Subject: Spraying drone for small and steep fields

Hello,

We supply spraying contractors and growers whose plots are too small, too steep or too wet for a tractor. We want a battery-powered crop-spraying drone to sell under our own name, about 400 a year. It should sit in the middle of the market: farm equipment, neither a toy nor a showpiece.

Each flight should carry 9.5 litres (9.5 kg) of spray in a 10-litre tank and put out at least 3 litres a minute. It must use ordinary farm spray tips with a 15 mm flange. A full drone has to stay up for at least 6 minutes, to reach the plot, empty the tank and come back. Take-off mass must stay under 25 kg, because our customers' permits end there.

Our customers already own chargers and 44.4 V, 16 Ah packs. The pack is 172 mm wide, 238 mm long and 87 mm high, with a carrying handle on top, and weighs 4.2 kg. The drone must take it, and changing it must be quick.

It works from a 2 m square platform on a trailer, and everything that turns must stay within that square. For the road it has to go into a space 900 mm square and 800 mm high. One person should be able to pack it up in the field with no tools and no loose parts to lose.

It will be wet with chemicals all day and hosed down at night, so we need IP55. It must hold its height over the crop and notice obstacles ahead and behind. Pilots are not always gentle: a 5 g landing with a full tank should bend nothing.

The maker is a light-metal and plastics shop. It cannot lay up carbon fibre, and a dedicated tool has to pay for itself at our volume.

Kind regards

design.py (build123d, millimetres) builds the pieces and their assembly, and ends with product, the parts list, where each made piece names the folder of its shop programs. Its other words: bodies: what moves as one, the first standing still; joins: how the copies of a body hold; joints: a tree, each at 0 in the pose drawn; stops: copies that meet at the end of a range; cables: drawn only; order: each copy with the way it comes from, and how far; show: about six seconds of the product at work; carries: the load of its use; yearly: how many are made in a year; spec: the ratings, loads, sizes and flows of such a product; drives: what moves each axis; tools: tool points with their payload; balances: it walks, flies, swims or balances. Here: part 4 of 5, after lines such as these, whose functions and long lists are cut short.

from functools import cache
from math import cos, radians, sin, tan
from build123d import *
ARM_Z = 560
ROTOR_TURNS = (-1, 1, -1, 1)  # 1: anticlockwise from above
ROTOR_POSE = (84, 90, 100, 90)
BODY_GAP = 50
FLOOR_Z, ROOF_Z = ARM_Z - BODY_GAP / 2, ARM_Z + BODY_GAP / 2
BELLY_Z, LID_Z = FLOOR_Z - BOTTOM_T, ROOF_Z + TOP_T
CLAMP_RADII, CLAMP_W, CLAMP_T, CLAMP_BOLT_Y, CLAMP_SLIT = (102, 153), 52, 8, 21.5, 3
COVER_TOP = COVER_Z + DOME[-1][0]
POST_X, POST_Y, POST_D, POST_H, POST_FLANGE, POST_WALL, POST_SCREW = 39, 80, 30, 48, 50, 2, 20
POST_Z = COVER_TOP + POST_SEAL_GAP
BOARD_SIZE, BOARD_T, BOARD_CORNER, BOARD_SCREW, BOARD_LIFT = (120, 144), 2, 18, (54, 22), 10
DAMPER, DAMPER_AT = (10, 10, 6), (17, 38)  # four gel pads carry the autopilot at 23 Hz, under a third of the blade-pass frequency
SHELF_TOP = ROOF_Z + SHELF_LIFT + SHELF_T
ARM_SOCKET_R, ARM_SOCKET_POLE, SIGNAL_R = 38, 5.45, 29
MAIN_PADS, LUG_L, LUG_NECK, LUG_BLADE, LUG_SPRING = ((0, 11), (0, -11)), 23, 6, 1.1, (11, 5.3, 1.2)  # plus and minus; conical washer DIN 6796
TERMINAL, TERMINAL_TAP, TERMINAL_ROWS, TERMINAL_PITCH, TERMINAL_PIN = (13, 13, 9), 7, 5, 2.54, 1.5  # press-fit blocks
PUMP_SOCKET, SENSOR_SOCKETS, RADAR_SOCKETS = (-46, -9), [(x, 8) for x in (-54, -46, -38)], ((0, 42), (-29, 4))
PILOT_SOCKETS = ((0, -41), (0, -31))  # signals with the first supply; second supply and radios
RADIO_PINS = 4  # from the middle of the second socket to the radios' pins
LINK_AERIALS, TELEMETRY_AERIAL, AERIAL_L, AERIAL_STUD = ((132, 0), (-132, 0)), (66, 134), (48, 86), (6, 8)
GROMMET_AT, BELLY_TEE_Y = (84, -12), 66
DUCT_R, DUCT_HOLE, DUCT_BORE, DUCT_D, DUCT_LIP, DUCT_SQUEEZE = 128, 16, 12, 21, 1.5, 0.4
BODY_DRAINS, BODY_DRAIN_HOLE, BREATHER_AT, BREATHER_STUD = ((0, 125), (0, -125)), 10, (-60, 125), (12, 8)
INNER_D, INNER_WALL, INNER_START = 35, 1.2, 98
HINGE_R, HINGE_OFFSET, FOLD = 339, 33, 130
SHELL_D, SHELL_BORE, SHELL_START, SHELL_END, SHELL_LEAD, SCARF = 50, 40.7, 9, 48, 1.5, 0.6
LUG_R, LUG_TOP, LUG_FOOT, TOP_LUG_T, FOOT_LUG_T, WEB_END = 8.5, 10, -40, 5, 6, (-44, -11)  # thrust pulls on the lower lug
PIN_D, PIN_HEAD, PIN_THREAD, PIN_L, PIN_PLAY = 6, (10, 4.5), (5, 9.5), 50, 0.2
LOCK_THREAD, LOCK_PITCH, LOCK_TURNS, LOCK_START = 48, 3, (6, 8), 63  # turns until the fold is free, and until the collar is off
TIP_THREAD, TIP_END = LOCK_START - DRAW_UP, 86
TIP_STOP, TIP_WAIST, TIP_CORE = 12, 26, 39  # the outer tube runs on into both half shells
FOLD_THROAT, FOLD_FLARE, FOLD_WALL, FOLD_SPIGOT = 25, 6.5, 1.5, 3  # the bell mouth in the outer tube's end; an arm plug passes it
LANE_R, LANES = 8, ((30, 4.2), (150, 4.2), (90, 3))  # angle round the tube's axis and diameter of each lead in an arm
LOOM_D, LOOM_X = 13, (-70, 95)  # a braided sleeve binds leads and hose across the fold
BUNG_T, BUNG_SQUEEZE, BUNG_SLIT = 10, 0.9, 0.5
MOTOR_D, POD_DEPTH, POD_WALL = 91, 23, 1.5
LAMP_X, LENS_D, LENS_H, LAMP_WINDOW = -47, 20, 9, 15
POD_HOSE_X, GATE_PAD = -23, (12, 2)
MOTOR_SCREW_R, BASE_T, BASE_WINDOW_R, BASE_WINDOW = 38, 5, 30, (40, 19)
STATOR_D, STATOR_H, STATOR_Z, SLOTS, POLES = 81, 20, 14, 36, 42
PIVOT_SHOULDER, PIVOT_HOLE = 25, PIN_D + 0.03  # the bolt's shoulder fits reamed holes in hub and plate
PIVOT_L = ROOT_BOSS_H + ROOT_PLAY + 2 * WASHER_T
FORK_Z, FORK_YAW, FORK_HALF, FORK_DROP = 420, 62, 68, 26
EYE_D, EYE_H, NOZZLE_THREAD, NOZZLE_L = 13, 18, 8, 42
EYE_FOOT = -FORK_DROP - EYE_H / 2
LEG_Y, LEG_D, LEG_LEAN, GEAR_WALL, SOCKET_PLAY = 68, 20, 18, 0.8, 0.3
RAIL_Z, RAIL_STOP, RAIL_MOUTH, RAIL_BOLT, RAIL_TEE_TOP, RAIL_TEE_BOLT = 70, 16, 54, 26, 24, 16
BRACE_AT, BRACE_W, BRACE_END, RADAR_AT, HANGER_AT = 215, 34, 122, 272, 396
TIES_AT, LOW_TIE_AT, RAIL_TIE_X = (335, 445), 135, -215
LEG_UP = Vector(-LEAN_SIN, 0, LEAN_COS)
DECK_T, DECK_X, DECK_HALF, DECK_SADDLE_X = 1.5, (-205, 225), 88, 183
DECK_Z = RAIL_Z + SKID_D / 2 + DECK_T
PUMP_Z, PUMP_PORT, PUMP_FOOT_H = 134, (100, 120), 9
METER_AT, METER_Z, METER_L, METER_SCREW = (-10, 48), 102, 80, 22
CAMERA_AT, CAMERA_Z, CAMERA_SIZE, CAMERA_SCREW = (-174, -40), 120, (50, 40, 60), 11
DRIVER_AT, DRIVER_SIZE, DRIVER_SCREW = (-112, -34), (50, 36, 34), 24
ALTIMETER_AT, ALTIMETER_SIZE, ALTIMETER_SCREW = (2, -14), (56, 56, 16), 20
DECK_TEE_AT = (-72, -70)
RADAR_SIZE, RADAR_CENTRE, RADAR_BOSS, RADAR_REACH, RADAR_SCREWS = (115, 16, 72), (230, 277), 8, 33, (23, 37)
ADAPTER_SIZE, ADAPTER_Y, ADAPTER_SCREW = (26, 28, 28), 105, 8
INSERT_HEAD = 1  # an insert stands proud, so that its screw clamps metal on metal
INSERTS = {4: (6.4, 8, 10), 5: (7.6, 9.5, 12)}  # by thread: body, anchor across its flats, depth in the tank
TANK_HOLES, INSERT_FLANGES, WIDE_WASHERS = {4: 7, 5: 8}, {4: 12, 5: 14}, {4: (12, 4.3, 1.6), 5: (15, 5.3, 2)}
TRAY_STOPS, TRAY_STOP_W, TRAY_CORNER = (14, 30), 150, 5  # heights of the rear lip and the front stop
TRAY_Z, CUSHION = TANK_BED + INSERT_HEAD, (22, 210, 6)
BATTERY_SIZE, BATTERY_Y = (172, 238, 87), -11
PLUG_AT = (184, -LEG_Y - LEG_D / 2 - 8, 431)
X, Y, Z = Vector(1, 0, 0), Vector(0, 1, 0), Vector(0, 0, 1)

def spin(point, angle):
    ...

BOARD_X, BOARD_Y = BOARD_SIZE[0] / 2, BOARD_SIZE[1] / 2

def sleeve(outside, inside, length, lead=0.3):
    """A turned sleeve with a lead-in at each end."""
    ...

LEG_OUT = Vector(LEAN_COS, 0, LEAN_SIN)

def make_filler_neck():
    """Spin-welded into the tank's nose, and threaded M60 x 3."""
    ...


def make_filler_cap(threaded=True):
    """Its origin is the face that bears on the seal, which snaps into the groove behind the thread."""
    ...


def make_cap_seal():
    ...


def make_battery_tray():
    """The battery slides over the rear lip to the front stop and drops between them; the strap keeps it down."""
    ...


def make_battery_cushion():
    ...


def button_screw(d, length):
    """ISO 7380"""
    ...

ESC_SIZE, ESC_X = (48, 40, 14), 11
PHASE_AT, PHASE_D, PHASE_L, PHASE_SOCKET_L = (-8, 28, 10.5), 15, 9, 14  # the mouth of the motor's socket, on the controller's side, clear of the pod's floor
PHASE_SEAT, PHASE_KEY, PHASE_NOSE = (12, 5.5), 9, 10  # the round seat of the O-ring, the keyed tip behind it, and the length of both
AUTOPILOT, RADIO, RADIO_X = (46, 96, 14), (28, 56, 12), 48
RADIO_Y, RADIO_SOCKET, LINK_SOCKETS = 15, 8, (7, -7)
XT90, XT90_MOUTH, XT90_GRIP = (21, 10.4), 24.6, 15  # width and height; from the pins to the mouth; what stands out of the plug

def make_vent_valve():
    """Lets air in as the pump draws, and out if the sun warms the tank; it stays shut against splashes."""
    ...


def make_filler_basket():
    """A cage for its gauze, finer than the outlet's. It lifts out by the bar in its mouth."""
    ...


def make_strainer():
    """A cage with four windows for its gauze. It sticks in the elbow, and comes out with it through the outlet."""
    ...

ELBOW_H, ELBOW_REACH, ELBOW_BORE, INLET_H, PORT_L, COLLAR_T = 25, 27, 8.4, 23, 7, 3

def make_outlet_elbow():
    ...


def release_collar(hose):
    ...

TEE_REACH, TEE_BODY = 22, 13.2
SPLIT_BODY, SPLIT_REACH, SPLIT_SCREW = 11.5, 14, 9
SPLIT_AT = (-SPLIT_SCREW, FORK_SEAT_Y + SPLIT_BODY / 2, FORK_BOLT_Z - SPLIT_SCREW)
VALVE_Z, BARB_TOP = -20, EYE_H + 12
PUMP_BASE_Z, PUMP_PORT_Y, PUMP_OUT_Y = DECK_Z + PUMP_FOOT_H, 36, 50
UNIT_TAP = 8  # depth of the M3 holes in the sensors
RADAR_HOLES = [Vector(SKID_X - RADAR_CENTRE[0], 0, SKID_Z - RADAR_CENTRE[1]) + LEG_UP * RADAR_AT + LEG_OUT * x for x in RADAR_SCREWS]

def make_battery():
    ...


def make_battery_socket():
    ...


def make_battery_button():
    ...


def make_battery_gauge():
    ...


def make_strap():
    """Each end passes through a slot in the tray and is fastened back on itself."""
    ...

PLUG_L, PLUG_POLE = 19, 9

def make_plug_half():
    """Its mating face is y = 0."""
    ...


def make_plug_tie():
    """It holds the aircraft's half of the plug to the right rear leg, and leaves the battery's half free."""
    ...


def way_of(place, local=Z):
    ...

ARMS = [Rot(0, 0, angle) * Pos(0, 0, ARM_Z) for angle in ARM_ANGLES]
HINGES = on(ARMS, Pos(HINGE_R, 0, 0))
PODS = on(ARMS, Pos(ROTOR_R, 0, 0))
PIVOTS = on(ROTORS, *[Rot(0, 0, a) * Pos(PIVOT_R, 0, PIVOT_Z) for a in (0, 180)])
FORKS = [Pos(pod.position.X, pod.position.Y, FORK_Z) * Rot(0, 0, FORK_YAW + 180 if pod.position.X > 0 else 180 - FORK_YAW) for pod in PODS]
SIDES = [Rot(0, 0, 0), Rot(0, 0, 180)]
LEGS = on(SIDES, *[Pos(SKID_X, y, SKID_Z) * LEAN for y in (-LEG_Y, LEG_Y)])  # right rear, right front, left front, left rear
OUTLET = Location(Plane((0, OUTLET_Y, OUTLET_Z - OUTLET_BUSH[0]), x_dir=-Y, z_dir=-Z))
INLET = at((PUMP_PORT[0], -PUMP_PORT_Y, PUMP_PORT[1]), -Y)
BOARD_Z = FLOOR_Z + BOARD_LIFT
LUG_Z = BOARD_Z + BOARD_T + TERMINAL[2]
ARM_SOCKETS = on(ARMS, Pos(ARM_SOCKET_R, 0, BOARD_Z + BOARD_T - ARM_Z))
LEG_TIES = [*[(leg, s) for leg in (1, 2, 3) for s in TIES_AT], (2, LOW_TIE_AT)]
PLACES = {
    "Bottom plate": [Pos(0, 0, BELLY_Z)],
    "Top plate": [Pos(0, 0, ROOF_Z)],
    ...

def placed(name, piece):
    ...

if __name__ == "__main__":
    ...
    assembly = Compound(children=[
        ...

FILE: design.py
        *placed("Strainer", make_strainer()),  # Strainer
        *placed("Outlet elbow", make_outlet_elbow()),  # Outlet elbow
        *placed("Outlet collar", release_collar(12)),  # Outlet collar
        *placed("Filler neck", make_filler_neck()),  # Filler neck
        *placed("Filler basket", make_filler_basket()),  # Filler basket
        *placed("Cap seal", make_cap_seal()),  # Cap seal
        *placed("Filler cap", make_filler_cap()),  # Filler cap
        *placed("Vent valve", make_vent_valve()),  # Vent valve
        *placed("Battery tray", make_battery_tray()),  # Battery tray
        *placed("Tray washer", sleeve(*WIDE_WASHERS[4], lead=0)),  # Tray washer
        *placed("Tray screw", button_screw(4, 10)),  # Tray screw
        *placed("Battery cushion", make_battery_cushion()),  # Battery cushion
        *placed("Battery", make_battery()),  # Battery
        *placed("Battery socket", make_battery_socket()),  # Battery socket
        *placed("Battery button", make_battery_button()),  # Battery button
        *placed("Battery gauge", make_battery_gauge()),  # Battery gauge
        *placed("Strap", make_strap()),  # Strap
        *placed("Main socket", make_plug_half()),  # Main socket
        *placed("Main plug", make_plug_half()),  # Main plug
        *placed("Plug tie", make_plug_tie()),  # Plug tie
    ])


AL6061, AL5052, NYLON = "aluminium 6061-T6", "aluminium 5052-H32", "PA6-GF30"
ANODISED, BLACK = "#1e1e20 anodised", "#262628 plastic"
STATOR = "wound stator of an 8120 brushless outrunner motor, 36 slots, 100 KV, 44.4 V 3200 W"
PUMP = "diaphragm pump with brushless motor, 44.4 V 90 W, 6.8 L/min, 5.2 bar"
PACK = "smart lithium-polymer battery 44.4 V 16 Ah with protection, fuse and thermistor"
NOZZLE = "spray nozzle with anti-drip valve, quarter-turn cap and flat-fan tip, 0.45 L/min"
ELBOW, INLET_NAME = "push-in long elbow, G1/4 to 12 mm tube, 10 bar", "push-in straight fitting, G1/4 to 12 mm tube, 10 bar"
DECK_TEE_NAME, FORK_TEE_NAME = "push-in tee, 8 mm tube, 10 bar", "push-in reducing tee with lug, 6 to 4 mm tube, 10 bar"
MAIN_PLUG = "anti-spark battery plug and socket, 150 A, 300 A peak"
BREATHER = "membrane vent M12 x 1.5 with seal and locknut, IP67, 2 L/min at 70 mbar"
FOUR = range(4)


def made(name, material, finish, **more):
    return {"folder": name.lower().replace(" ", "_"), "material": material, "finish": finish, **more}


def unit(name, material, finish, grams, **more):
    return {"bought": name, "material": material, "finish": finish, "grams": grams, **more}


def stainless(size):
    return {"bought": size, "material": "stainless steel 304", "finish": "stainless steel"}


def thread(male, d, pitch, start, end):
    return {"male": male, "d": d, "pitch": pitch, "from": list(start), "to": list(end)}


def tapped(mouth, way):
    return thread(False, 3, 0.5, Vector(mouth), Vector(mouth) + way * UNIT_TAP)


def shoulder_bolt(shoulder, grams):
    return unit(f"shoulder screw 6 x {shoulder}, M5, ISO 7379, stainless", "stainless steel 304", "stainless steel", grams, threads=[thread(True, PIN_THREAD[0], 0.8, (0, 0, -shoulder), (0, 0, -shoulder - PIN_THREAD[1]))])


def rivet(size, grip, grams):
    return unit(f"black blind rivet ISO 15977 {size}, for {grip} mm", "aluminium AlMg3.5", "black paint", grams, set=True)


def wide_washer(size, grams):
    return unit(f"thick washer DIN 7349 M{size}, {WIDE_WASHERS[size][0]} x {WIDE_WASHERS[size][2]}, stainless", "stainless steel 304", "stainless steel", grams)


def moulded_in(size, pitch, grams, kind="blind"):
    return unit(f"{kind} mould-in insert M{size} for rotational moulding, stainless", "stainless steel 304", "stainless steel", grams,
                threads=[thread(False, size, pitch, (0, 0, INSERT_HEAD), (0, 0, INSERT_HEAD + 1 - INSERTS[size][2]))])


def whip(band, grams):
    return unit(f"sealed bulkhead whip aerial {band}, with coax lead", "TPU", "black rubber", grams, threads=[thread(True, AERIAL_STUD[0], 0.75, (0, 0, 0), (0, 0, AERIAL_STUD[1]))])


def pick(name, *numbers):
    """Copies of a piece by their numbers, or all of them."""
    return [f"{name}-{n}" for n in numbers or range(1, len(PLACES[name]) + 1)]


def share(k, *names, among=4):
    """The copies of these pieces that belong to arm, leg or side k."""
    return [copy for name in names for copy in pick(name)[k * len(PLACES[name]) // among:(k + 1) * len(PLACES[name]) // among]]


def place_of(copy):
    name, _, number = copy.rpartition("-")
    return PLACES[name][int(number) - 1]


def blade(i):
    """The blade on pivot i."""
    return f"Blade {'ccw' if ROTOR_TURNS[i // 2] > 0 else 'cw'}-{i // 4 * 2 + i % 2 + 1}"


def joined(a, b, how):
    """Each copy of a with the copy of b that carries it."""
    return [[copy, f"{b}-{i * len(PLACES[b]) // len(PLACES[a]) + 1}", how] for i, copy in enumerate(pick(a))]


def point(frame, *local):
    return [round(v, 3) for v in (frame * Pos(*local)).position]


def heading(frame, local):
    return [round(v, 5) for v in way_of(frame, Vector(local).normalized())]


# Order of assembly

def put(copies, local=Z, travel=70):
    """Steps for copies that each come in along a direction of their own."""
    ways = {}
    for copy in copies:
        ways.setdefault(tuple(heading(place_of(copy), local)), []).append(copy)
    return [{"put": names, "from": list(way), "travel": travel} for way, names in ways.items()]


def bolt(screws, nuts=(), travel=40):
    return [*put(screws, Z, travel), *put(nuts, Z, 15)]


def group(name, steps, way, travel):
    return [{"group": name, "steps": steps}, {"put": [f"@{name}"], "from": list(way), "travel": travel}]


def first(*copies):
    return [{"put": list(copies)}]


def gear_steps(side):
    """One skid with its two legs and all that is clamped to them."""
    two, legs, up = lambda *names: share(side, *names, among=2), (2 * side, 2 * side + 1), heading(LEGS[2 * side], Z)
    saddles = [leg + 1 + row for leg in legs for row in (0, 4)] + [9 + side]
    bolts = [3 * leg + n for leg in legs for n in (1, 2, 3)]
    rear, front = two("Skid tee")
    return [*first(*two("Skid")), *put([rear], -Y, 220), *put([front], Y, 220), *bolt(two("Skid screw")), *put(two("Skid sleeve"), Y, 180), *put(two("Leg"), Z, 45),
            *put(two("Rail tee front"), Y, 25), *put(two("Rail tee rear"), -Y, 25), *put(two("Leg socket"), LEG_UP, 50), *bolt(pick("Cross bolt", *bolts), pick("Cross nut", *bolts)),
            *put(two("Leg brace"), -Z, 10), *put(two("Tank hanger"), -LEG_OUT, 10), *bolt(two("Brace rivet", "Hanger rivet"), travel=12), *put(pick("Leg saddle", *saddles), -Y, 25), *put(two("Radar bracket"), X, 10),
            *bolt(pick("Saddle screw", *[2 * n - j for n in saddles for j in (0, 1)]), travel=12),
            *put(two("Radar adapter"), Z, 10), *bolt(two("Adapter screw"), travel=12), *put(two("Obstacle radar"), Y, 20), *bolt(two("Radar screw"), travel=12)]


def deck_steps():
    camera = [*first("Camera bracket-1"), *put(pick("Camera")), *bolt(pick("Camera screw"), travel=12)]
    return [*first("Deck-1"), *put(pick("Height radar"), -Z), *bolt(pick("Height radar screw")), *put(["Flowmeter-1", "Pump driver-1"]), *bolt(pick("Deck bolt")[2:], pick("Deck nut")[2:]),
            *put(pick("Pump mount")), *put(["Pump-1", "Pump rotor-1"]), *bolt(pick("Pump screw"), pick("Pump nut")), {"put": ["Inlet fitting-1", "Inlet collar-1"], "from": [0, -1, 0], "travel": 20},
            {"put": ["Deck tee-1", *pick("Deck tee collar")], "from": [0, 0, 1], "travel": 20}, *bolt(["Tee screw-3"], ["Tee nut-3"]),
            *put(pick("Rail"), -Z, 20), *bolt(pick("Deck rivet"), travel=12), *put(pick("Rail saddle"), -Y, 25), *bolt(pick("Saddle screw", *range(21, 29))),
            *group("camera", camera, Z, 20), *bolt(pick("Deck bolt")[:2], pick("Deck nut")[:2])]


def tank_steps():
    outlet, cap = [*first("Outlet elbow-1", "Outlet collar-1"), *put(pick("Strainer"))], [*first("Filler cap-1"), *put(pick("Vent valve")), *put(pick("Cap seal"), -Z, 25)]
    return [*first("Tank-1", *pick("Tank insert"), *pick("Tray insert"), *pick("Hanger insert")), *put(pick("Outlet bush"), -Z, 20), *group("outlet", outlet, -Z, 60),
            *put(pick("Filler neck")), *put(pick("Filler basket"), Z, 80), *group("cap", cap, Z, 40), *put(pick("Battery tray")), *put(pick("Tray washer")), *bolt(pick("Tray screw")), *put(pick("Battery cushion"))]


def floor_steps():
    board = [*first("Power board-1"), *put(pick("Arm fuse")), *put(pick("Arm socket")), *put(pick("Main terminal")), *put(pick("Terminal guard"))]
    return [*first("Bottom plate-1"), *put(pick("Grommet") + pick("Body drain"), Z, 15), *put(pick("Belly tee"), -Z), *bolt(pick("Tee screw", 1, 2), pick("Tee nut", 1, 2)),
            *put(pick("Link aerial") + pick("Telemetry aerial") + pick("Breather"), -Z, 15), *put(pick("Aerial nut") + pick("Breather nut"), Z, 15),
            *put(pick("Board spacer")), *group("board", board, Z, 20), *bolt(pick("Board screw"), pick("Board nut"))]


def motor_steps(k):
    mine = lambda *names: share(k, *names)
    (low_outer, high_outer), (low_inner, high_inner) = mine("Bearing outer ring"), mine("Bearing inner ring")
    bell = [*first(*mine("Motor bell")), *put(mine("Magnet ring"), -Z), *put(mine("Motor shaft")), *put(mine("Shaft spacer"), -Z)]
    return [*first(*mine("Motor base")), *put([high_outer, high_inner], -Z), *put(mine("Bearing spacer"), -Z), *put(mine("Inner spacer"), -Z), *put([low_outer, low_inner], -Z),
            *put(mine("Bearing circlip"), -Z, 10), *put(mine("Stator core", "Stator winding")), *group(f"bell {k + 1}", bell, Z, 60), *put(mine("Shaft washer"), -Z), *bolt(mine("Shaft screw"))]


def stem_steps(k):
    mine = lambda *names: share(k, *names)
    return [*first(*mine("Fork")), *put(mine("Stem")), {"put": mine("Fork tee", "Fork tee collar"), "from": heading(FORKS[k], Y), "travel": 20}, *bolt(mine("Fork bolt"), mine("Fork nut")),
            *[step for j in (0, 1) for step in put(mine("Nozzle body", "Nozzle cap", "Spray tip")[j::2], -Z, 40)]]


def inner_arm_steps(k):
    mine = lambda *names: share(k, *names)
    return [*first(*mine("Inner tube")), *put(mine("Arm clamp")[1:], -Z, 80), *put(mine("Arm clamp")[:1], -Z, 30), *put(mine("Clamp pin"), -Z, 15), *put(mine("Hose duct"), -Z, 12)]

def outer_arm_steps(k):
    mine = lambda *names: share(k, *names)
    lens, plug = [*first(*mine("Lamp lens")), *put(mine("Lamp"))], [*first(*mine("Phase plug")), *put(mine("Phase seal"), Z, 10)]
    pod = [*first(*mine("Motor pod")), *put(mine("Pod grommet"), Z, 10), *group(f"lamp {k + 1}", lens, -Z, 10), *put(mine("Speed controller")), *group(f"phase plug {k + 1}", plug, heading(PODS[k], -X), PHASE_NOSE + 1),
           *group(f"motor {k + 1}", motor_steps(k), Z, 20), *bolt(mine("Motor screw")),
           *put(mine("Stem boot"), -Z, 20), *put(mine("Boot clamp"), -Z, 35), *group(f"stem {k + 1}", stem_steps(k), -Z, 20)]
    outer = [*first(*mine("Hinge tip")), *put(mine("Lock ring"), Z, 40), *put(mine("Fold bush"), Z, 90), *put(mine("Outer tube"), X, 90), *bolt(mine("Hinge rivet"), travel=15)]
    upper_disc, lower_disc = mine("Disc spring")
    return [*put(mine("Root ring"), Z, 170), *put(mine("Arm strap"), Z, 120), *put(mine("Hinge root"), X), *bolt(mine("Root rivet"), travel=15),
            *group(f"outer tube {k + 1}", outer, heading(HINGES[k], -Y), 50), *put(mine("Hinge bush"), Z, 50), *put(mine("Hinge pin"), Z, 65),
            *put(mine("Pin washer"), Z, 15), *put([upper_disc], -Z, 15), *put([lower_disc], Z, 15), *put(mine("Pin nut"), Z, 15), *put(mine("Lock collar"), Z, 240),
            *group(f"pod {k + 1}", pod, heading(ARMS[k], X), 60), *bolt(mine("Pod rivet"), travel=15), *put(mine("Pod cap")), *bolt(mine("Pod screw"))]


def bung_steps(k):
    """Once the arm's leads are through, the bung is slipped over them, lowered through the hatch and pushed into the tube."""
    return [{"put": share(k, "Arm bung"), "path": [[-(BUNG_T + 6) * v for v in heading(ARMS[k], X)], [0, 0, BODY_GAP]]}]


def propeller_steps(k):
    mine = lambda *names: share(k, *names)
    blades = [step for i in (2 * k, 2 * k + 1) for step in group(f"blade {i + 1}", [*first(f"Blade bush-{i + 1}"), *put([blade(i)])], Z, 30)]
    return [*first(*mine("Prop hub")), *put(mine("Pivot bolt")), *put(mine("Pivot bush")), *put(mine("Blade washer")[::2]), *put(mine("Friction ring")), *blades,
            *put(mine("Blade washer")[1::2]), *put(mine("Hub spacer")), *put(mine("Hub plate")), *bolt(mine("Hub centre screw"), mine("Pivot nut"))]


def lid_steps():
    return [*first("Top plate-1"), *put(pick("Cover standoff") + pick("Shelf standoff"), -Z, 10)]


def shelf_steps():
    return [*first("Avionics shelf-1"), *put(pick("Damper")), *put(["Autopilot-1", "Telemetry radio-1", "Video link-1"])]


def cover_steps():
    return [*first("Cover-1"), *put(pick("Post seal")), *put(pick("Antenna post")), *bolt(pick("Post screw"), pick("Post nut")), *put(pick("Antenna"))]


RAIL_BOLTS = range(13, 17)
ORDER = [
    *deck_steps(), *group("right gear", gear_steps(0), X, 60), *group("left gear", gear_steps(1), -X, 60),
    *bolt(pick("Cross bolt", *RAIL_BOLTS), pick("Cross nut", *RAIL_BOLTS)), *bolt(pick("Pinch screw"), pick("Pinch nut")),
    *group("tank", tank_steps(), Y, 400), *put(pick("Hanger washer")), *bolt(pick("Hanger screw")),
    *group("floor", floor_steps(), Z, 30), *bolt(pick("Socket screw"), pick("Socket nut")),
    *[step for k in FOUR for step in group(f"inner arm {k + 1}", inner_arm_steps(k), Z, 40)],
    *put(pick("Side panel"), -Y, 15), *bolt(pick("Panel screw"), pick("Panel nut"), 14),
    *group("lid", lid_steps(), Z, 30), *bolt(pick("Clamp bolt"), travel=65), *put(pick("Clamp nut"), Z, 55),
    *[step for k in FOUR for step in [*outer_arm_steps(k), *bung_steps(k)]], *put(pick("Arm plug"), X, 12), *put(pick("Main lug"), Z, 20), *put(pick("Lug spring"), Z, 20), *bolt(pick("Lug screw")),
    *group("shelf", shelf_steps(), Z, 20), *bolt(pick("Shelf screw")), *put(pick("Cover gasket")), *group("cover", cover_steps(), Z, 60), *put(pick("Cover washer")), *bolt(pick("Cover screw")),
    *[step for k in FOUR for step in [*group(f"propeller {k + 1}", propeller_steps(k), Z, 20), *bolt(share(k, "Hub screw"))]],
    {"put": ["Battery-1", "Battery socket-1", "Battery button-1", "Battery gauge-1"], "path": [[0, 0, TRAY_STOPS[0] - CUSHION[2]], [0, -280, 0]]},
    {"put": ["Strap-1"], "in_place": "threaded"}, {"put": ["Main socket-1", "Main plug-1"], "from": [0, -1, 0], "travel": 20}, {"put": ["Plug tie-1", "Rail tie-1", *pick("Leg tie")], "in_place": "tied"},
]

# Links and axes

BODIES = {"frame": ["Bottom plate-1"], "pump rotor": ["Pump rotor-1"]}
JOINTS = [{"name": "pump", "type": "hinge", "on": "frame", "moves": "pump rotor", "at": [180, 0, PUMP_Z], "axis": [1, 0, 0]}]
DRIVES = [{"joint": "pump", "by": ["Pump-1", "Pump rotor-1"], "rated": 0.2, "peak": 0.4, "speed": 3500 * 6}]
STOPS = []
BLADE_SWING = (134, 148)  # back against a hub screw, forward against the hub spacer


def stowed(k):
    """What is done by hand before arm k folds: the collar is unscrewed and the blades are laid along the arm."""
    n = k + 1
    return {f"lock {n}": 360 * LOCK_TURNS[0], f"blade {2 * n - 1}": 180 - ROTOR_POSE[k], f"blade {2 * n}": -ROTOR_POSE[k]}


for k in FOUR:
    n = k + 1
    BODIES[f"arm {n}"] = share(k, "Hinge tip", "Fold bush", "Lock ring", "Hinge rivet", "Outer tube", "Motor pod", "Pod cap", "Pod screw", "Pod rivet", "Pod grommet", "Lamp lens", "Lamp",
                               "Speed controller", "Phase plug", "Phase seal", "Motor base", "Motor screw", "Stator core", "Stator winding", "Bearing outer ring", "Bearing spacer", "Bearing circlip",
                               "Stem boot", "Boot clamp", "Stem", "Fork", "Fork tee", "Fork tee collar", "Fork bolt", "Fork nut", "Nozzle body", "Nozzle cap", "Spray tip")
    BODIES[f"collar {n}"] = share(k, "Lock collar")
    BODIES[f"rotor {n}"] = share(k, "Motor bell", "Magnet ring", "Motor shaft", "Inner spacer", "Shaft spacer", "Shaft washer", "Shaft screw", "Bearing inner ring", "Prop hub", "Hub screw", "Hub plate",
                                 "Hub spacer", "Hub centre screw", "Pivot bush", "Blade washer", "Friction ring", "Pivot bolt", "Pivot nut")
    JOINTS += [
        {"name": f"fold {n}", "type": "hinge", "on": "frame", "moves": f"arm {n}", "at": point(HINGES[k], 0, -HINGE_OFFSET, (LUG_TOP + LUG_FOOT) / 2), "axis": heading(HINGES[k], -Z), "range": [0, FOLD],
         "after": stowed(k), "holds_by": [f"Lock collar-{n}", f"Hinge root-{n}"]},
        {"name": f"lock {n}", "type": "screw", "on": f"arm {n}", "moves": f"collar {n}", "at": point(HINGES[k], SHELL_END, 0, 0), "axis": heading(HINGES[k], X), "pitch": LOCK_PITCH,
         "range": [0, 360 * LOCK_TURNS[1]], "comes_out": True, "holds_by": [f"Lock ring-{n}", f"Lock collar-{n}"]},
        {"name": f"rotor {n}", "type": "hinge", "on": f"arm {n}", "moves": f"rotor {n}", "at": point(PODS[k], 0, 0, STATOR_Z), "axis": [0, 0, ROTOR_TURNS[k]]}]
    back, ahead = BLADE_SWING[::ROTOR_TURNS[k]]
    for i in (2 * k, 2 * k + 1):
        BODIES[f"blade {i + 1}"] = [blade(i), f"Blade bush-{i + 1}"]
        JOINTS.append({"name": f"blade {i + 1}", "type": "hinge", "on": f"rotor {n}", "moves": f"blade {i + 1}", "at": point(PIVOTS[i], 0, 0, PIVOT_L / 2), "axis": [0, 0, 1],
                       "range": [-back, ahead], "holds_by": [f"Friction ring-{i + 1}", blade(i)]})
    DRIVES.append({"joint": f"rotor {n}", "by": [f"Stator core-{n}", f"Magnet ring-{n}"], "rated": 2.5, "peak": 6.5, "speed": 4440 * 6})
    STOPS += [{"joint": f"fold {n}", "at": angle, "between": [f"Hinge tip-{n}", f"Hinge root-{n}"]} for angle in (0, FOLD)]

JOINS = [
    *joined("Arm clamp", "Inner tube", "clamp"), *joined("Root ring", "Inner tube", "press"), *joined("Hinge root", "Inner tube", "glue"), *joined("Outer tube", "Hinge tip", "glue"),
    *joined("Motor pod", "Outer tube", "clamp"), *joined("Pod cap", "Outer tube", "clamp"), *joined("Lamp lens", "Motor pod", "glue"), *joined("Lamp", "Lamp lens", "glue"), *joined("Speed controller", "Motor pod", "glue"),
    *joined("Stator core", "Motor base", "glue"), *joined("Bearing outer ring", "Motor base", "press"), *joined("Bearing circlip", "Motor base", "snap"),
    *joined("Magnet ring", "Motor bell", "glue"), *joined("Motor shaft", "Motor bell", "press"),
    *joined("Shaft screw", "Motor shaft", "glue"), *joined("Hub screw", "Motor bell", "glue"), *joined("Hub centre screw", "Prop hub", "glue"), *joined("Motor screw", "Motor base", "glue"),
    *joined("Pod screw", "Motor pod", "glue"),
    *joined("Stem boot", "Motor pod", "clamp"), *joined("Stem boot", "Stem", "clamp"), *joined("Boot clamp", "Stem boot", "clamp"), *joined("Skid sleeve", "Skid", "glue"),
    *[[blade(i), bush, "overmould"] for i, bush in enumerate(pick("Blade bush"))],
    *[[copy, f"Leg-{k + 1}", "clamp"] for k in FOUR for copy in (f"Leg saddle-{k + 1}", f"Leg brace-{k // 2 + 1}", f"Leg saddle-{k + 5}", f"Tank hanger-{k + 1}")],
    *[[copy, f"Leg-{2 * side + 2}", "clamp"] for side in (0, 1) for copy in (f"Leg saddle-{side + 9}", f"Radar bracket-{side + 1}")],
    *joined("Rail tee front", "Leg", "clamp"), *joined("Rail tee rear", "Leg", "clamp"),
    *[[copy, f"Rail-{i + 1}", "clamp"] for i in (0, 1) for copy in (f"Rail saddle-{i + 1}", f"Rail saddle-{i + 3}", "Deck-1")],
    *joined("Arm socket", "Power board", "solder"), *joined("Arm fuse", "Power board", "solder"), *joined("Grommet", "Bottom plate", "snap"), *joined("Body drain", "Bottom plate", "snap"), *joined("Pod grommet", "Motor pod", "snap"),
    *joined("Hose duct", "Inner tube", "snap"), *joined("Hose duct", "Bottom plate", "snap"), *joined("Phase plug", "Speed controller", "snap"),
    *joined("Cover standoff", "Top plate", "press"), *joined("Shelf standoff", "Top plate", "press"),  # clinched from below
    *joined("Side panel", "Bottom plate", "glue"),  # screwed down, and sealed along its edges with silicone
    # Double-sided tape, which peels off when a unit is changed
    *joined("Antenna", "Antenna post", "glue"), *joined("Damper", "Avionics shelf", "glue"), *joined("Damper", "Autopilot", "glue"), *joined("Telemetry radio", "Avionics shelf", "glue"),
    *joined("Video link", "Avionics shelf", "glue"), *joined("Battery cushion", "Battery tray", "glue"), *joined("Cover gasket", "Top plate", "glue"),
    *joined("Tank insert", "Tank", "overmould"), *joined("Tray insert", "Tank", "overmould"), *joined("Hanger insert", "Tank", "overmould"),
    *joined("Filler basket", "Filler neck", "rests"), *joined("Cap seal", "Filler cap", "snap"),
    *joined("Arm plug", "Arm socket", "press"),  # held by its spring contacts, and pulled by hand
    *[[pin, f"Arm clamp-{2 * k + 2}", "press"] for k, pin in enumerate(pick("Clamp pin"))], *joined("Arm bung", "Inner tube", "press"), *joined("Main terminal", "Power board", "press"),
    *joined("Outlet bush", "Tank", "weld"), *joined("Filler neck", "Tank", "weld"), *joined("Vent valve", "Filler cap", "snap"),
    *joined("Strainer", "Outlet elbow", "press"),  # pushed in by hand on its barbs
    *joined("Strap", "Battery tray", "tie"), *joined("Strap", "Battery", "tie"), ["Plug tie-1", "Leg-1", "tie"], ["Plug tie-1", "Main socket-1", "tie"],
    *[[copy, f"Leg-{leg + 1}", "tie"] for copy, (leg, _) in zip(pick("Leg tie"), LEG_TIES)], ["Rail tie-1", "Rail-2", "tie"],
    *joined("Arm strap", "Inner tube", "tie"),
]

# Wiring and hoses
#
# Rail     Source                                   Load
# 44.4 V   battery, through the anti-spark plug     75 A in hover, 272 A briefly; two 8 AWG leads, whose lugs pass the grommet and are screwed to the terminal blocks J1 and J2
#          power board, F6-F9 and XT90s J3-J6       one speed controller in each pod, 19 A in hover and 68 A at peak, two 12 AWG leads;
#                                                   three phase leads in a loop from its sealed socket to its stator, and 5 V from it to its lamp
#          power board, fuse F1 and socket J7       pump driver, 2 A and 10 A at peak, on two contacts a pole; three phases from it to the pump
# 12 V     fuse F2 and converter U1, 1 A            all sensors outside the body: both obstacle radars through their adapters, height radar, camera, flowmeter
# 5 V      fuse F3 and converter U2, 3 A            J17: the autopilot's first input; with both antennas, which hang on it, it draws 1 A
# 5 V      fuse F4 and converter U3, 3 A            J18: the autopilot's second input, which takes over if the first fails
# 12 V     fuse F5 and converter U4, 1 A            J18: control and video link, telemetry radio, each by a lead of its own; their data go to the autopilot
# Aerials  coax from the radios                     three whips under the bottom plate, with a clear view of the ground
# Signals  autopilot, through the power board       a pulse to each speed controller and to the pump driver; CAN to the radars; the flowmeter's pulses
# Stop     the autopilot's motor cut ends all pulses, and the plug isolates the aircraft. The rotors have no brakes or encoders.
# Liquid   tank, strainer, 12 mm hose, pump         8 mm hose through the flowmeter and up two legs, 6 mm along each arm, 4 mm to each anti-drip valve
#          No hose enters the body: each rises into its inner tube through a duct, outboard of the bung. The body has two drains and a membrane vent.
# Sealant closes the two grommets in the bottom plate round the leads that pass

WORLD, WIRE, RED_WIRE, HOSE = Location(), "black rubber", "#a3201a rubber", "clear"
BOARD_TOP = BOARD_Z + BOARD_T


def route(frame, *stations, body="frame"):
    """Stations of a cable, each a point and a direction in the frame's coordinates."""
    return [[body, point(frame, *spot), heading(frame, way)] for spot, way in stations]


def cable(d, finish, *routes):
    return {"d": d, "finish": finish, "through": [station for stations in routes for station in stations]}


COIL, COIL_START, COIL_PITCH = (10, 14, 14, 14, 14, 14, 14, 13, 9), 115, 54  # radii at each quarter turn: beyond the sleeve the lines lie in a loose coil, which pays out 90 mm; the fold takes 75 at most
LOOM = {30: (3.4, 1.3), 150: (-3.4, 1.3), 90: (0, 2.6), -90: (0, -2.6)}  # where the line of each lane lies in the sleeve


def across_fold(k, y=0, z=0):
    return [*route(HINGES[k], ((LOOM_X[0], y, z), X), ((0, y, z), X)), *route(HINGES[k], ((TIP_STOP + FOLD_FLARE, y, z), X), ((LOOM_X[1], y, z), X), body=f"arm {k + 1}")]


def through_arm(k, angle, marks=(INNER_START - 1, CLAMP_RADII[1] + 10)):
    """Along the inner tube at an angle round its axis, across the fold in the sleeve, and coiled in the outer tube."""
    lane, stations = Y.rotate(Axis.X, angle), []
    for i, r in enumerate(COIL):
        out = lane.rotate(Axis.X, 90 * i)
        swirl = X.cross(out) * radians(360) * r / COIL_PITCH * (1 if 0 < i < len(COIL) - 1 else 0.6)
        stations.append((out * r + X * (COIL_START + COIL_PITCH * i / 4), X + swirl))
    return [*route(ARMS[k], *[(lane * LANE_R + X * r, X) for r in marks]), *across_fold(k, *LOOM[angle]), *route(HINGES[k], *stations, body=f"arm {k + 1}")]


def along_leg(leg, free, tied, *marks):
    """On the side of a leg toward its neighbour: clear of the saddles, and drawn in at each tie."""
    way, side = Z if marks[1] > marks[0] else -Z, -1 if leg % 2 else 1
    return route(LEGS[leg], *[((x, side * y, s), way) for s in marks for x, y in [tied if s in (*TIES_AT, LOW_TIE_AT) else free]])


CABLES = []
for k in FOUR:
    arm, board, floor = f"arm {k + 1}", BOARD_TOP - ARM_Z, POD_WALL - POD_DEPTH
    inlet = ESC_X - ESC_SIZE[0] / 2
    CABLES.append(cable(LOOM_D, "black fabric", across_fold(k)))
    for finish, side in ((WIRE, 1), (RED_WIRE, -1)):
        CABLES.append(cable(4.2, finish, route(ARM_SOCKETS[k], ((XT90_MOUTH + XT90_GRIP, side * ARM_SOCKET_POLE, XT90[1] / 2), X)), through_arm(k, 90 - side * 60),
                            route(PODS[k], ((-52, side * 9, -3), X), ((inlet, side * 9, floor + 10), X), body=arm)))
    CABLES.append(cable(3, WIRE, route(ARMS[k], ((SIGNAL_R, 0, board + 7), Z), ((SIGNAL_R + 18, 1, 9), X)), through_arm(k, 90), route(PODS[k], ((-62, 3, -3), (1, 0.1, -0.1)), ((-34, 8, -6), (1, 0.3, -0.3)), ((inlet, 15, floor + 9), X), body=arm)))
    back = Vector(PHASE_AT) + Vector(ESC_X - PHASE_L, 0, floor)
    CABLES += [cable(3, WIRE, route(PODS[k], (back + Vector(0, dy, dz), -X), ((back.X - 11 - dy, back.Y - 9, -7.5 + dz), (0, -1, 0.3)), ((back.X, 10 - 1.1 * dy, -5.5), X), ((BASE_WINDOW_R - 8, 9 - 1.1 * dy, -5.5), X),
                                    ((BASE_WINDOW_R + 3, 8 - 1.1 * dy, STATOR_Z - 4.5), Z), body=arm)) for dy, dz in ((-3, -1.5), (0, 1.5), (3, -1.5))]
    CABLES.append(cable(1.6, WIRE, route(PODS[k], ((inlet, -15, floor + 4), -X), ((-38, -7, -13), (-1, 0.5, 0)), ((LAMP_X, -3, 2 - POD_DEPTH), -Z), body=arm)))
    ahead, right = (1 if PODS[k].position.Y > 0 else -1), (1 if PODS[k].position.X > 0 else -1)
    under, turn = BELLY_Z - TEE_BODY / 2, 18
    tee_way = way_of(FORKS[k], Y)
    half_way = (tee_way - way_of(PODS[k], X)).normalized() * 17
    CABLES.append(cable(6, HOSE, route(WORLD, ((right * TEE_REACH, ahead * BELLY_TEE_Y, under), right * X)),
                        route(ARMS[k], *[((DUCT_R + step * turn, 0, LOOM[-90][1] + (step - 1) * turn), way) for step, way in ((-1, X), (0, Z), (1, X))]), through_arm(k, -90, ()),
                        route(PODS[k], ((-46, 0, -4), X), ((POD_HOSE_X, 0, -POD_DEPTH - 1), -Z), body=arm),
                        route(Pos(FORKS[k].position), ((half_way.X, half_way.Y, 72), -Z), body=arm),
                        route(FORKS[k], ((*SPLIT_AT[:2], SPLIT_AT[2] + SPLIT_REACH + COLLAR_T), -Z), body=arm)))
    CABLES += [cable(4, HOSE, route(FORKS[k], ((SPLIT_AT[0] + side * SPLIT_REACH, *SPLIT_AT[1:]), side * X), ((side * 46, 8, 18), (side, -0.4, 0)), ((side * FORK_HALF, 0, EYE_FOOT + BARB_TOP), -Z), body=arm)) for side in (1, -1)]

for side, lug in zip((1, -1), MAIN_PADS):
    x, y, z = PLUG_AT
    pole, wall = z + side * PLUG_POLE, GROMMET_AT[1] + side * 4
    CABLES += [cable(7, WIRE, route(WORLD, ((BATTERY_SIZE[0] / 2, y - 29, z + 36 - side * 5), X), ((x + PLUG_L - 4, y - 12, z + 56 - side * 5), X),
                                    ((x + PLUG_L + 30 - side * 5, y - 4, z + 29 + side * 2), -Z), ((x + PLUG_L, y, pole), -X))),
               cable(7, WIRE, route(WORLD, ((x - PLUG_L, y, pole), -X), ((x - PLUG_L - 32 + side * 8, y, z + 33), (-0.15, 0, 1)), ((112 + side * 8, -68, z + 66 + side * 3), (-0.6, 1, 0.3)),
                                    ((90 - side * 4, -42, z + 72 + side * 4), (-0.3, 1, 0.1)), ((GROMMET_AT[0] - 2, wall, BELLY_Z - 1), Z),
                                    ((BOARD_X, (2 * wall + lug[1]) / 3, LUG_Z + 3.6), (-1, (lug[1] - wall) / 50, 0)), ((lug[0] + LUG_L, lug[1], LUG_Z + 3.6), -X)))]

tee_z, left = DECK_Z + TEE_BODY / 2, spin(GROMMET_AT, 180)
HOSE_LANE = ((0, 21), (-2.5, 14.1))
CABLES += [
    cable(12, HOSE, route(OUTLET, ((ELBOW_REACH + COLLAR_T, 0, ELBOW_H), X)), route(WORLD, ((46, -142, 150), (1, 0, -0.55))), route(INLET, ((0, 0, INLET_H + COLLAR_T), -Z))),
    cable(8, HOSE, route(WORLD, ((PUMP_PORT[0] - 24, PUMP_OUT_Y, PUMP_PORT[1]), -X), ((METER_AT[0] + METER_L / 2, METER_AT[1], METER_Z), -X))),
    cable(8, HOSE, route(WORLD, ((METER_AT[0] - METER_L / 2, METER_AT[1], METER_Z), -X), ((DECK_TEE_AT[0] - 6, METER_AT[1] - 32, METER_Z - 4), -Y), ((DECK_TEE_AT[0], DECK_TEE_AT[1] + TEE_REACH + COLLAR_T, tee_z), -Y))),
    cable(8, HOSE, route(WORLD, ((DECK_TEE_AT[0] - TEE_REACH - COLLAR_T, DECK_TEE_AT[1], tee_z), -X), ((-190, -82, 112), (-1, 0.1, 0.7))), along_leg(3, *HOSE_LANE, 175, RADAR_AT, TIES_AT[0], HANGER_AT, TIES_AT[1]),
          route(WORLD, ((-100, -28, 516), X), ((-34, -12, 522), X), ((0, TEE_REACH - BELLY_TEE_Y, BELLY_Z - TEE_BODY / 2), -Y))),
    cable(8, HOSE, route(WORLD, ((DECK_TEE_AT[0] + TEE_REACH + COLLAR_T, DECK_TEE_AT[1], tee_z), X), ((110, -84, 86), X), ((205, -72, 92), (1, 0.25, 0)), ((252, -10, 96), (0.2, 1, 0))), along_leg(1, *HOSE_LANE, 150, RADAR_AT, TIES_AT[0], HANGER_AT, TIES_AT[1]),
          route(WORLD, ((100, 28, 516), -X), ((34, 12, 522), -X), ((0, BELLY_TEE_Y - TEE_REACH, BELLY_Z - TEE_BODY / 2), Y))),
    cable(5, WIRE, route(WORLD, ((DRIVER_AT[0] + DRIVER_SIZE[0] / 2, DRIVER_AT[1] + 8, DECK_Z + 26), X), ((0, -14, DECK_Z + 22), X), ((60, -8, DECK_Z + 14), X), ((124, -4, DECK_Z + 18), X))),
]
for d, socket, hole, lane, end in (
        (5, PUMP_SOCKET, (0, -5), (-0.5, 15.6), [((-146, 30, DECK_Z + 8), (0.4, -1, 0)), ((DRIVER_AT[0] - 16, DRIVER_AT[1] + DRIVER_SIZE[1] / 2, DECK_Z + 14), -Y)]),
        (3, SENSOR_SOCKETS[2], (-4, 1), (4, 14), [((-138, 30, DECK_Z + 12), (0.4, -1, 0)), ((-118, -8, DECK_Z + 38), (0.2, -1, 0.8)), ((-112, -28, CAMERA_Z + 12), -Y), ((CAMERA_AT[0] + CAMERA_SIZE[0] / 2 - 1.5, CAMERA_AT[1], CAMERA_Z + 18), -X)]),
        (3, SENSOR_SOCKETS[1], (0, 2), (3.8, 17.6), [((-120, 60, DECK_Z + 12), X), ((METER_AT[0] - 16, METER_AT[1], METER_Z + 15), X)]),
        (3, SENSOR_SOCKETS[0], (4, 1), (0, 19.9), [((-146, 48, DECK_Z + 6), (1, -0.6, -0.3)), ((-104, 24, 72), (1, -0.2, -0.2)), ((ALTIMETER_AT[0] - ALTIMETER_SIZE[0] / 2, ALTIMETER_AT[1], DECK_Z - 10), X)])):
    # Down the left front leg and along the rail, below the camera's view
    low = [((x, LEG_Y + lane[0] - 1.5 - aside, RAIL_Z + lane[1] - 3.8 + lift), way)
           for x, aside, lift, way in ((RAIL_TIE_X - 28, 12, 18, (1, 0.6, -1)), (RAIL_TIE_X, 0, 0, X), (-DECK_SADDLE_X, 0, 2, X))]
    x, y = left[0] + hole[0], left[1] + hole[1]
    span = Vector(x, y) - Vector(socket)
    crown = Vector(*socket, BOARD_TOP + 7 + span.length / 2) + span / 2
    CABLES.append(cable(d, WIRE, route(WORLD, ((*socket, BOARD_TOP + 7), Z), (crown, span), ((x, y, BOARD_TOP + 7), -Z), ((x, y, BELLY_Z - 3), -Z), ((-122 - lane[0], LEG_Y - 2 * lane[1], 504), (-1, 0.3, -0.5))),
                        along_leg(2, lane, (lane[0], lane[1] - 3), TIES_AT[1], HANGER_AT, TIES_AT[0], RADAR_AT, 190, LOW_TIE_AT), route(WORLD, *low, *end)))
for side, frame in enumerate(SIDES):
    x, y = GROMMET_AT[0] + 5.5, GROMMET_AT[1]
    CABLES += [cable(3, WIRE, route(WORLD, ((*RADAR_SOCKETS[side], BOARD_TOP + 7), Z)), route(frame, ((55, -2, ROOF_Z - 5), X), ((x + 1, y, BOARD_TOP + 4), -Z), ((x + 1, y, BELLY_Z - 3), -Z), ((124, 16, 500), (1, 0.5, -0.4))),
                     along_leg(2 * side + 1, (6.5, 15), (4.5, 11.2), TIES_AT[1], HANGER_AT, TIES_AT[0]),
                     route(LEGS[2 * side + 1], ((0, -13, 308), (-1, 0, -1.5)), ((-20, -8, 268), (-0.3, 0.7, -1)), ((-26, ADAPTER_Y - LEG_Y - 6, BRACE_AT + ADAPTER_SIZE[1] / 2), -Z))),
               cable(3, WIRE, route(LEGS[2 * side + 1], ((-22, ADAPTER_Y - LEG_Y + ADAPTER_SIZE[0] / 2, BRACE_AT - 4), Y), ((-6, ADAPTER_Y - LEG_Y + 28, BRACE_AT - 4), X)),
                     route(frame, ((RADAR_CENTRE[0] + 28, LEG_Y + RADAR_REACH + RADAR_BOSS + 8, RADAR_CENTRE[1] - RADAR_SIZE[2] / 2), Z)))]
pilot_top = SHELF_TOP + DAMPER[2] + AUTOPILOT[2]
for socket, x in zip(PILOT_SOCKETS, (-8, 8)):
    CABLES.append(cable(4, WIRE, route(WORLD, ((*socket, BOARD_TOP + 7), Z), ((x, -55, ROOF_Z - 8), (0, -0.6, 1)), ((x, -60, pilot_top - 15), Z), ((x, -AUTOPILOT[1] / 2, pilot_top - 3), Y))))
coax_z, stud_top = SHELF_TOP + RADIO[2] / 2, BELLY_Z + AERIAL_STUD[1]
for socket, (x, y), loop in zip(LINK_SOCKETS, LINK_AERIALS, ([((85, -48, coax_z), X)], [((0, -70, coax_z), -X), ((-85, -52, coax_z), (-1, 0.4, 0))])):
    CABLES.append(cable(2, WIRE, route(WORLD, ((RADIO_X + socket, RADIO_Y - RADIO[1] / 2 - RADIO_SOCKET, coax_z), -Y), *loop, ((0.95 * x, -24, ROOF_Z), (0, 0.3, -1)), ((x, y, stud_top), -Z))))
CABLES.append(cable(2, WIRE, route(WORLD, ((-RADIO_X, RADIO_Y + RADIO[1] / 2 + RADIO_SOCKET, coax_z), Y), ((-16, 104, coax_z), (1, 0.6, 0)), ((26, 126, ROOF_Z), (0.6, 0, -1)), ((*TELEMETRY_AERIAL, stud_top), -Z))))
for side in (1, -1):  # each antenna's lead lies in a loop, so that the cover lifts far enough to unplug it; so does each radio's, which leaves the autopilot free on its pads
    CABLES += [cable(3, WIRE, route(WORLD, ((side * 11, 41, pilot_top - 4), Z), ((side * 26, 37, pilot_top + 9), (side, -0.5, 0)), ((side * 72, 14, pilot_top + 2), side * X), ((side * 97, 46, pilot_top - 2), Y),
                                    ((side * 64, POST_Y, pilot_top + 1), -side * X), ((side * POST_X, POST_Y, COVER_TOP - 2), Z), ((side * POST_X, POST_Y, POST_Z + POST_H), Z))),
               cable(2.5, WIRE, route(WORLD, ((side * AUTOPILOT[0] / 2, -26, pilot_top - 5), side * X), ((side * (RADIO_X - 10), -10, pilot_top + 3), (side * 0.4, 1, 0)),
                                      ((side * RADIO_X, RADIO_Y - 8, SHELF_TOP + RADIO[2]), -Z)))]
for side in (1, -1):  # each radio's 12 V lead, the link's with the camera's video, branches off at J18 and rises through its window in the shelf
    x, y = PILOT_SOCKETS[1]
    CABLES.append(cable(2.5, WIRE, route(WORLD, ((x + RADIO_PINS, y - side * 1.5, BOARD_TOP + 7), Z), ((side * RADIO_X / 2, y + 5, BOARD_TOP + 23), side * X),
                                         ((side * RADIO_X, y + 4, ROOF_Z), Z), ((side * RADIO_X, RADIO_Y - RADIO[1] / 2, coax_z), Y))))


def every(joint, value, count=4):
    return {f"{joint} {n + 1}": value for n in range(count)}


THRUST = 150  # N, the most that one rotor gives
TANK_HEAD = 0.05  # bar. The tank is vented and the pump draws from it: this is the head of a full tank at 2.5 g
STOWED = {joint: value for k in FOUR for joint, value in stowed(k).items()}

product = {
    "name": "Folding four-rotor crop sprayer, 10 litres",
    "yearly": 400,
    "pieces": {
        "Bottom plate": made("Bottom plate", AL6061, ANODISED),
        "Top plate": made("Top plate", AL6061, ANODISED),
        "Cover standoff": stainless("STANDOFF M3x6"),
        "Shelf standoff": stainless("STANDOFF M3x4"),
        "Arm clamp": made("Arm clamp", AL6061, ANODISED),
        "Clamp pin": unit("slotted spring pin ISO 8752 3 x 10, heavy duty, stainless", "stainless steel 304", "stainless steel", 0.4),
        "Clamp bolt": stainless("ISO4762 M4x60"),
        "Clamp nut": stainless("ISO10511 M4"),
        "Side panel": made("Side panel", "ASA", "#e9eaee plastic"),
        "Panel screw": stainless("ISO7380 M3x10"),
        "Panel nut": stainless("ISO10511 M3"),
        "Cover gasket": made("Cover gasket", "foam", "black rubber"),
        "Cover": made("Cover", "ASA", "#cfcfcd plastic"),
        "Cover washer": {"bought": "NYLON M3", "finish": "white plastic"},
        "Cover screw": stainless("ISO7380 M3x6"),
        "Post seal": made("Post seal", "rubber EPDM", "black rubber"),
        "Antenna post": made("Antenna post", "ASA", BLACK),
        "Antenna": unit("GNSS RTK antenna and receiver, 72 mm, 5 V 1 W", "ABS", "black plastic", 40),
        "Post screw": stainless("ISO7380 M3x12"),
        "Post nut": stainless("ISO10511 M3"),
        "Power board": made("Power board", "FR4", "green"),
        "Arm socket": unit("XT90 board socket, 40 A, 90 A peak", "PA6", "#f2d600 plastic", 7),
        "Arm plug": unit("XT90 cable plug, 40 A, 90 A peak", "PA6", "#f2d600 plastic", 7),
        "Arm fuse": unit("surface-mount board fuse 100 A, 75 V DC", "PA6", "white plastic", 1.5),
        "Main terminal": unit("press-fit power terminal 13 x 13, blind M5, 25 pins, 250 A, tinned brass", "brass", "tin", 12.5, threads=[thread(False, 5, 0.8, (0, 0, TERMINAL[2]), (0, 0, TERMINAL[2] - TERMINAL_TAP))]),
        "Terminal guard": made("Terminal guard", "PA12", BLACK),
        "Main lug": unit("ring terminal 10 mm2, M5, with shrink sleeve on its barrel", "copper", "tin", 3),
        "Lug spring": unit("conical spring washer DIN 6796 M5, 11 x 1.2, 1.55 free, stainless", "stainless spring steel 301", "stainless steel", 0.7),
        "Lug screw": stainless("ISO7380 M5x8"),
        "Board spacer": unit("nylon spacer 3.2 x 6 x 10", "PA6", "white plastic", 0.2),
        "Board screw": stainless("ISO4762 M3x20"),
        "Board nut": stainless("ISO10511 M3"),
        "Grommet": unit("rubber grommet for a 25 mm hole, 25 x 19, 1.5 mm panel", "rubber", "black rubber", 3, flexible=True),
        "Hose duct": made("Hose duct", "rubber CR", "black rubber"),
        "Body drain": unit("snap-in duckbill drain for a 10 mm hole, 1.5 mm panel", "rubber EPDM", "black rubber", 0.5, flexible=True),
        "Breather": unit(BREATHER, "PA6", "black plastic", 2, threads=[thread(True, BREATHER_STUD[0], 1.5, (0, 0, 0), (0, 0, BREATHER_STUD[1]))]),
        "Breather nut": unit(BREATHER, "PA6", "black plastic", 0.8, threads=[thread(False, BREATHER_STUD[0], 1.5, (0, 0, 0), (0, 0, 5))]),
        "Avionics shelf": made("Avionics shelf", AL5052, ANODISED),
        "Shelf screw": stainless("ISO7380 M3x6"),
        "Damper": unit("self-adhesive silicone gel damper 10 x 10 x 6, 0.4 N/mm", "silicone", "#2e2f2d rubber", 0.6),
        "Autopilot": unit("autopilot with three inertial sensors, carrier board and two supply inputs, 5 V 3 W", "aluminium", "dark grey paint", 75),
        "Telemetry radio": unit("telemetry radio 902 to 928 MHz, 12 V 4 W", "aluminium", "aluminium", 30),
        "Video link": unit("control and video link 2.4 GHz, 12 V 4 W", "aluminium", "black paint", 45),
        "Link aerial": whip("2.4 GHz", 7),
        "Telemetry aerial": whip("902 to 928 MHz", 10),
        "Aerial nut": stainless("ISO4035 M6x0.75"),
        "Belly tee": unit("push-in reducing tee, 8 to 6 mm tube, 10 bar", "PBT", "black plastic", 10),
        "Tee screw": stainless("ISO7380 M3x20"),
        "Tee nut": stainless("ISO10511 M3"),
        "Inner tube": made("Inner tube", AL6061, ANODISED),
        "Arm bung": made("Arm bung", "foam", "black rubber"),
        "Root ring": made("Root ring", "rubber EPDM", "black rubber"),
        "Arm strap": unit("hook-and-loop strap 20 x 600 with a slit end", "fabric", "black fabric", 17, flexible=True),
        "Hinge root": made("Hinge root", NYLON, BLACK),
        "Root rivet": rivet("4 x 10", "5 to 6.5", 0.8),
        "Hinge bush": made("Hinge bush", "phosphor bronze", "bronze"),
        "Hinge pin": shoulder_bolt(PIN_L, 15),
        "Pin washer": stainless("ISO7089 M5"),
        "Disc spring": unit("disc spring 15 x 5.2 x 0.6, 1.05 free, 375 N, stainless", "stainless spring steel 301", "stainless steel", 0.7, flexible=True),
        "Pin nut": stainless("ISO10511 M5"),
        "Hinge tip": made("Hinge tip", NYLON, BLACK, threads=[thread(True, LOCK_THREAD, LOCK_PITCH, (TIP_THREAD, 0, 0), (TIP_END, 0, 0))]),
        "Fold bush": made("Fold bush", "acetal (POM)", BLACK),
        "Lock ring": {"bought": "ORING 45x2"},
        "Hinge rivet": rivet("4 x 10", "5 to 6.5", 0.8),
        "Lock collar": made("Lock collar", NYLON, BLACK, threads=[thread(False, LOCK_THREAD, LOCK_PITCH, (0, 0, LOCK_START), (0, 0, TIP_END))]),
        "Outer tube": made("Outer tube", AL6061, "#2c2d2a anodised"),
        "Motor pod": made("Motor pod", "aluminium A380", "black paint"),
        "Pod cap": made("Pod cap", "aluminium A380", "black paint"),
        "Pod screw": stainless("ISO4762 M3x10"),
        "Pod rivet": rivet("4 x 6", "1 to 3", 0.6),
        "Pod grommet": unit("narrow rubber grommet 8 x 12 x 15, 1.5 mm panel", "rubber", "black rubber", 1, flexible=True),
        "Lamp lens": made("Lamp lens", "PC", "#e4e4e0 plastic"),
        "Lamp": unit("potted LED lamp 5 V 0.5 W, IP67", "PC", "white plastic", 1),
        "Speed controller": unit("potted brushless speed controller, 12S 80 A, 120 A peak, sensorless, with a sealed three-pole socket, IP67", "aluminium", "dark grey paint", 62),

        "Phase plug": unit("sealed three-pole cable plug with latch and potted leads, IP67, 35 A, 75 A peak", "PA6", "black plastic", 6),
        "Phase seal": {"bought": "ORING 9.5x1.5"},
        "Motor base": made("Motor base", AL6061, ANODISED),
        "Motor screw": stainless("ISO7380 M4x30"),
        "Stator core": unit(STATOR, "electrical steel", "steel", 290),
        "Stator winding": unit(STATOR, "copper", "copper", 135),
        "Bearing outer ring": {"bought": "BEARING 6901"},
        "Bearing inner ring": {"bought": "BEARING 6901"},
        "Bearing spacer": made("Bearing spacer", AL6061, "aluminium"),
        "Bearing circlip": unit("bore circlip DIN 472 24 x 1.2, groove 25.2 x 1.3", "spring steel", "blackened spring steel", 1.4),
        "Motor bell": made("Motor bell", AL6061, ANODISED),
        "Magnet ring": unit("magnet ring for an 8120 brushless outrunner motor, 42 poles", "steel", "nickel", 135),
        "Motor shaft": made("Motor shaft", "stainless steel 303", "stainless steel"),
        "Inner spacer": made("Inner spacer", AL6061, "aluminium"),
        "Shaft spacer": made("Shaft spacer", AL6061, "aluminium"),
        "Shaft washer": made("Shaft washer", "stainless steel 303", "stainless steel"),
        "Shaft screw": stainless("ISO7380 M5x12"),
        "Prop hub": made("Prop hub", AL6061, ANODISED),
        "Hub screw": stainless("ISO7380 M4x10"),
        "Hub plate": made("Hub plate", AL6061, ANODISED),
        "Hub spacer": made("Hub spacer", AL6061, ANODISED),
        "Hub centre screw": stainless("ISO7380 M3x30"),
        "Pivot bush": made("Pivot bush", "stainless steel 303", "stainless steel"),
        "Blade washer": unit("nylon washer 12.2 x 18 x 1", "PA6", "black plastic", 0.16),
        "Friction ring": {"bought": "ORING 18x1.5"},
        "Pivot bolt": shoulder_bolt(PIVOT_SHOULDER, 9.6),
        "Pivot nut": stainless("ISO10511 M5"),
        "Blade bush": made("Blade bush", "brass C360", "brass"),
        "Blade ccw": made("Blade ccw", NYLON, "#44453f plastic"),
        "Blade cw": made("Blade cw", NYLON, "#44453f plastic"),
        "Stem boot": made("Stem boot", "rubber CR", "black rubber"),
        "Boot clamp": unit("stepless low-profile hose clamp 17.7 x 5, stainless, black", "stainless steel 304", "blackened steel", 1.4),
        "Stem": made("Stem", AL6061, ANODISED),
        "Fork": made("Fork", NYLON, BLACK),
        "Fork tee": unit(FORK_TEE_NAME, "PBT", "black plastic", 6),
        "Fork tee collar": unit(FORK_TEE_NAME, "acetal", "#2a62d8 plastic", 0.3),
        "Fork bolt": stainless("ISO4762 M3x40"),
        "Fork nut": stainless("ISO10511 M3"),
        "Nozzle body": unit(NOZZLE, "PP", "black plastic", 11, threads=[thread(True, NOZZLE_THREAD, 1.25, (0, 0, 0), (0, 0, EYE_H))]),
        "Nozzle cap": unit(NOZZLE, "acetal", "#22a878 plastic", 4),
        "Spray tip": unit(NOZZLE, "acetal", "#b0604c plastic", 1),
        "Skid": made("Skid", AL6061, ANODISED),
        "Skid sleeve": made("Skid sleeve", "foam", "#2e2f2d rubber"),
        "Skid tee": made("Skid tee", NYLON, BLACK),
        "Skid screw": stainless("TAPPING 2.9x9.5"),
        "Leg": made("Leg", AL6061, ANODISED),
        "Rail tee front": made("Rail tee front", NYLON, BLACK),
        "Rail tee rear": made("Rail tee rear", NYLON, BLACK),
        "Rail": made("Rail", AL6061, ANODISED),
        "Cross bolt": stainless("ISO7380 M3x35"),
        "Cross nut": stainless("ISO10511 M3"),
        "Pinch screw": stainless("ISO7380 M3x16"),
        "Pinch nut": stainless("ISO10511 M3"),
        "Leg socket": made("Leg socket", NYLON, BLACK),
        "Socket screw": stainless("ISO4762 M4x12"),
        "Socket nut": stainless("ISO10511 M4"),
        "Leg saddle": made("Leg saddle", "aluminium 6063-T6", ANODISED),
        "Rail saddle": made("Rail saddle", "aluminium 6063-T6", ANODISED),
        "Saddle screw": stainless("ISO7380 M3x10"),
        "Leg tie": unit("cable tie 3.6 x 140, nylon, 180 N", "PA6", "black plastic", 0.7, flexible=True),
        "Rail tie": unit("cable tie 3.6 x 140, nylon, 180 N", "PA6", "black plastic", 0.7, flexible=True),
        "Brace rivet": rivet("3.2 x 6", "1.5 to 3.5", 0.4),
        "Hanger rivet": rivet("3.2 x 8", "3.5 to 5", 0.4),
        "Deck rivet": rivet("3.2 x 6", "1.5 to 3.5", 0.4),
        "Leg brace": made("Leg brace", AL5052, ANODISED),
        "Radar adapter": unit("sealed radar interface, CAN, 12 V 0.5 W", "aluminium", "black paint", 25, threads=[tapped((0, y, 0), Z) for y in (-ADAPTER_SCREW, ADAPTER_SCREW)]),
        "Adapter screw": stainless("ISO7380 M3x8"),
        "Radar bracket": made("Radar bracket", AL5052, ANODISED),
        "Obstacle radar": unit("sealed obstacle radar 77 GHz, 12 V 2.5 W", "PBT", "#3f424b plastic", 110, threads=[tapped(hole, Y) for hole in RADAR_HOLES]),
        "Radar screw": stainless("ISO7380 M3x8"),
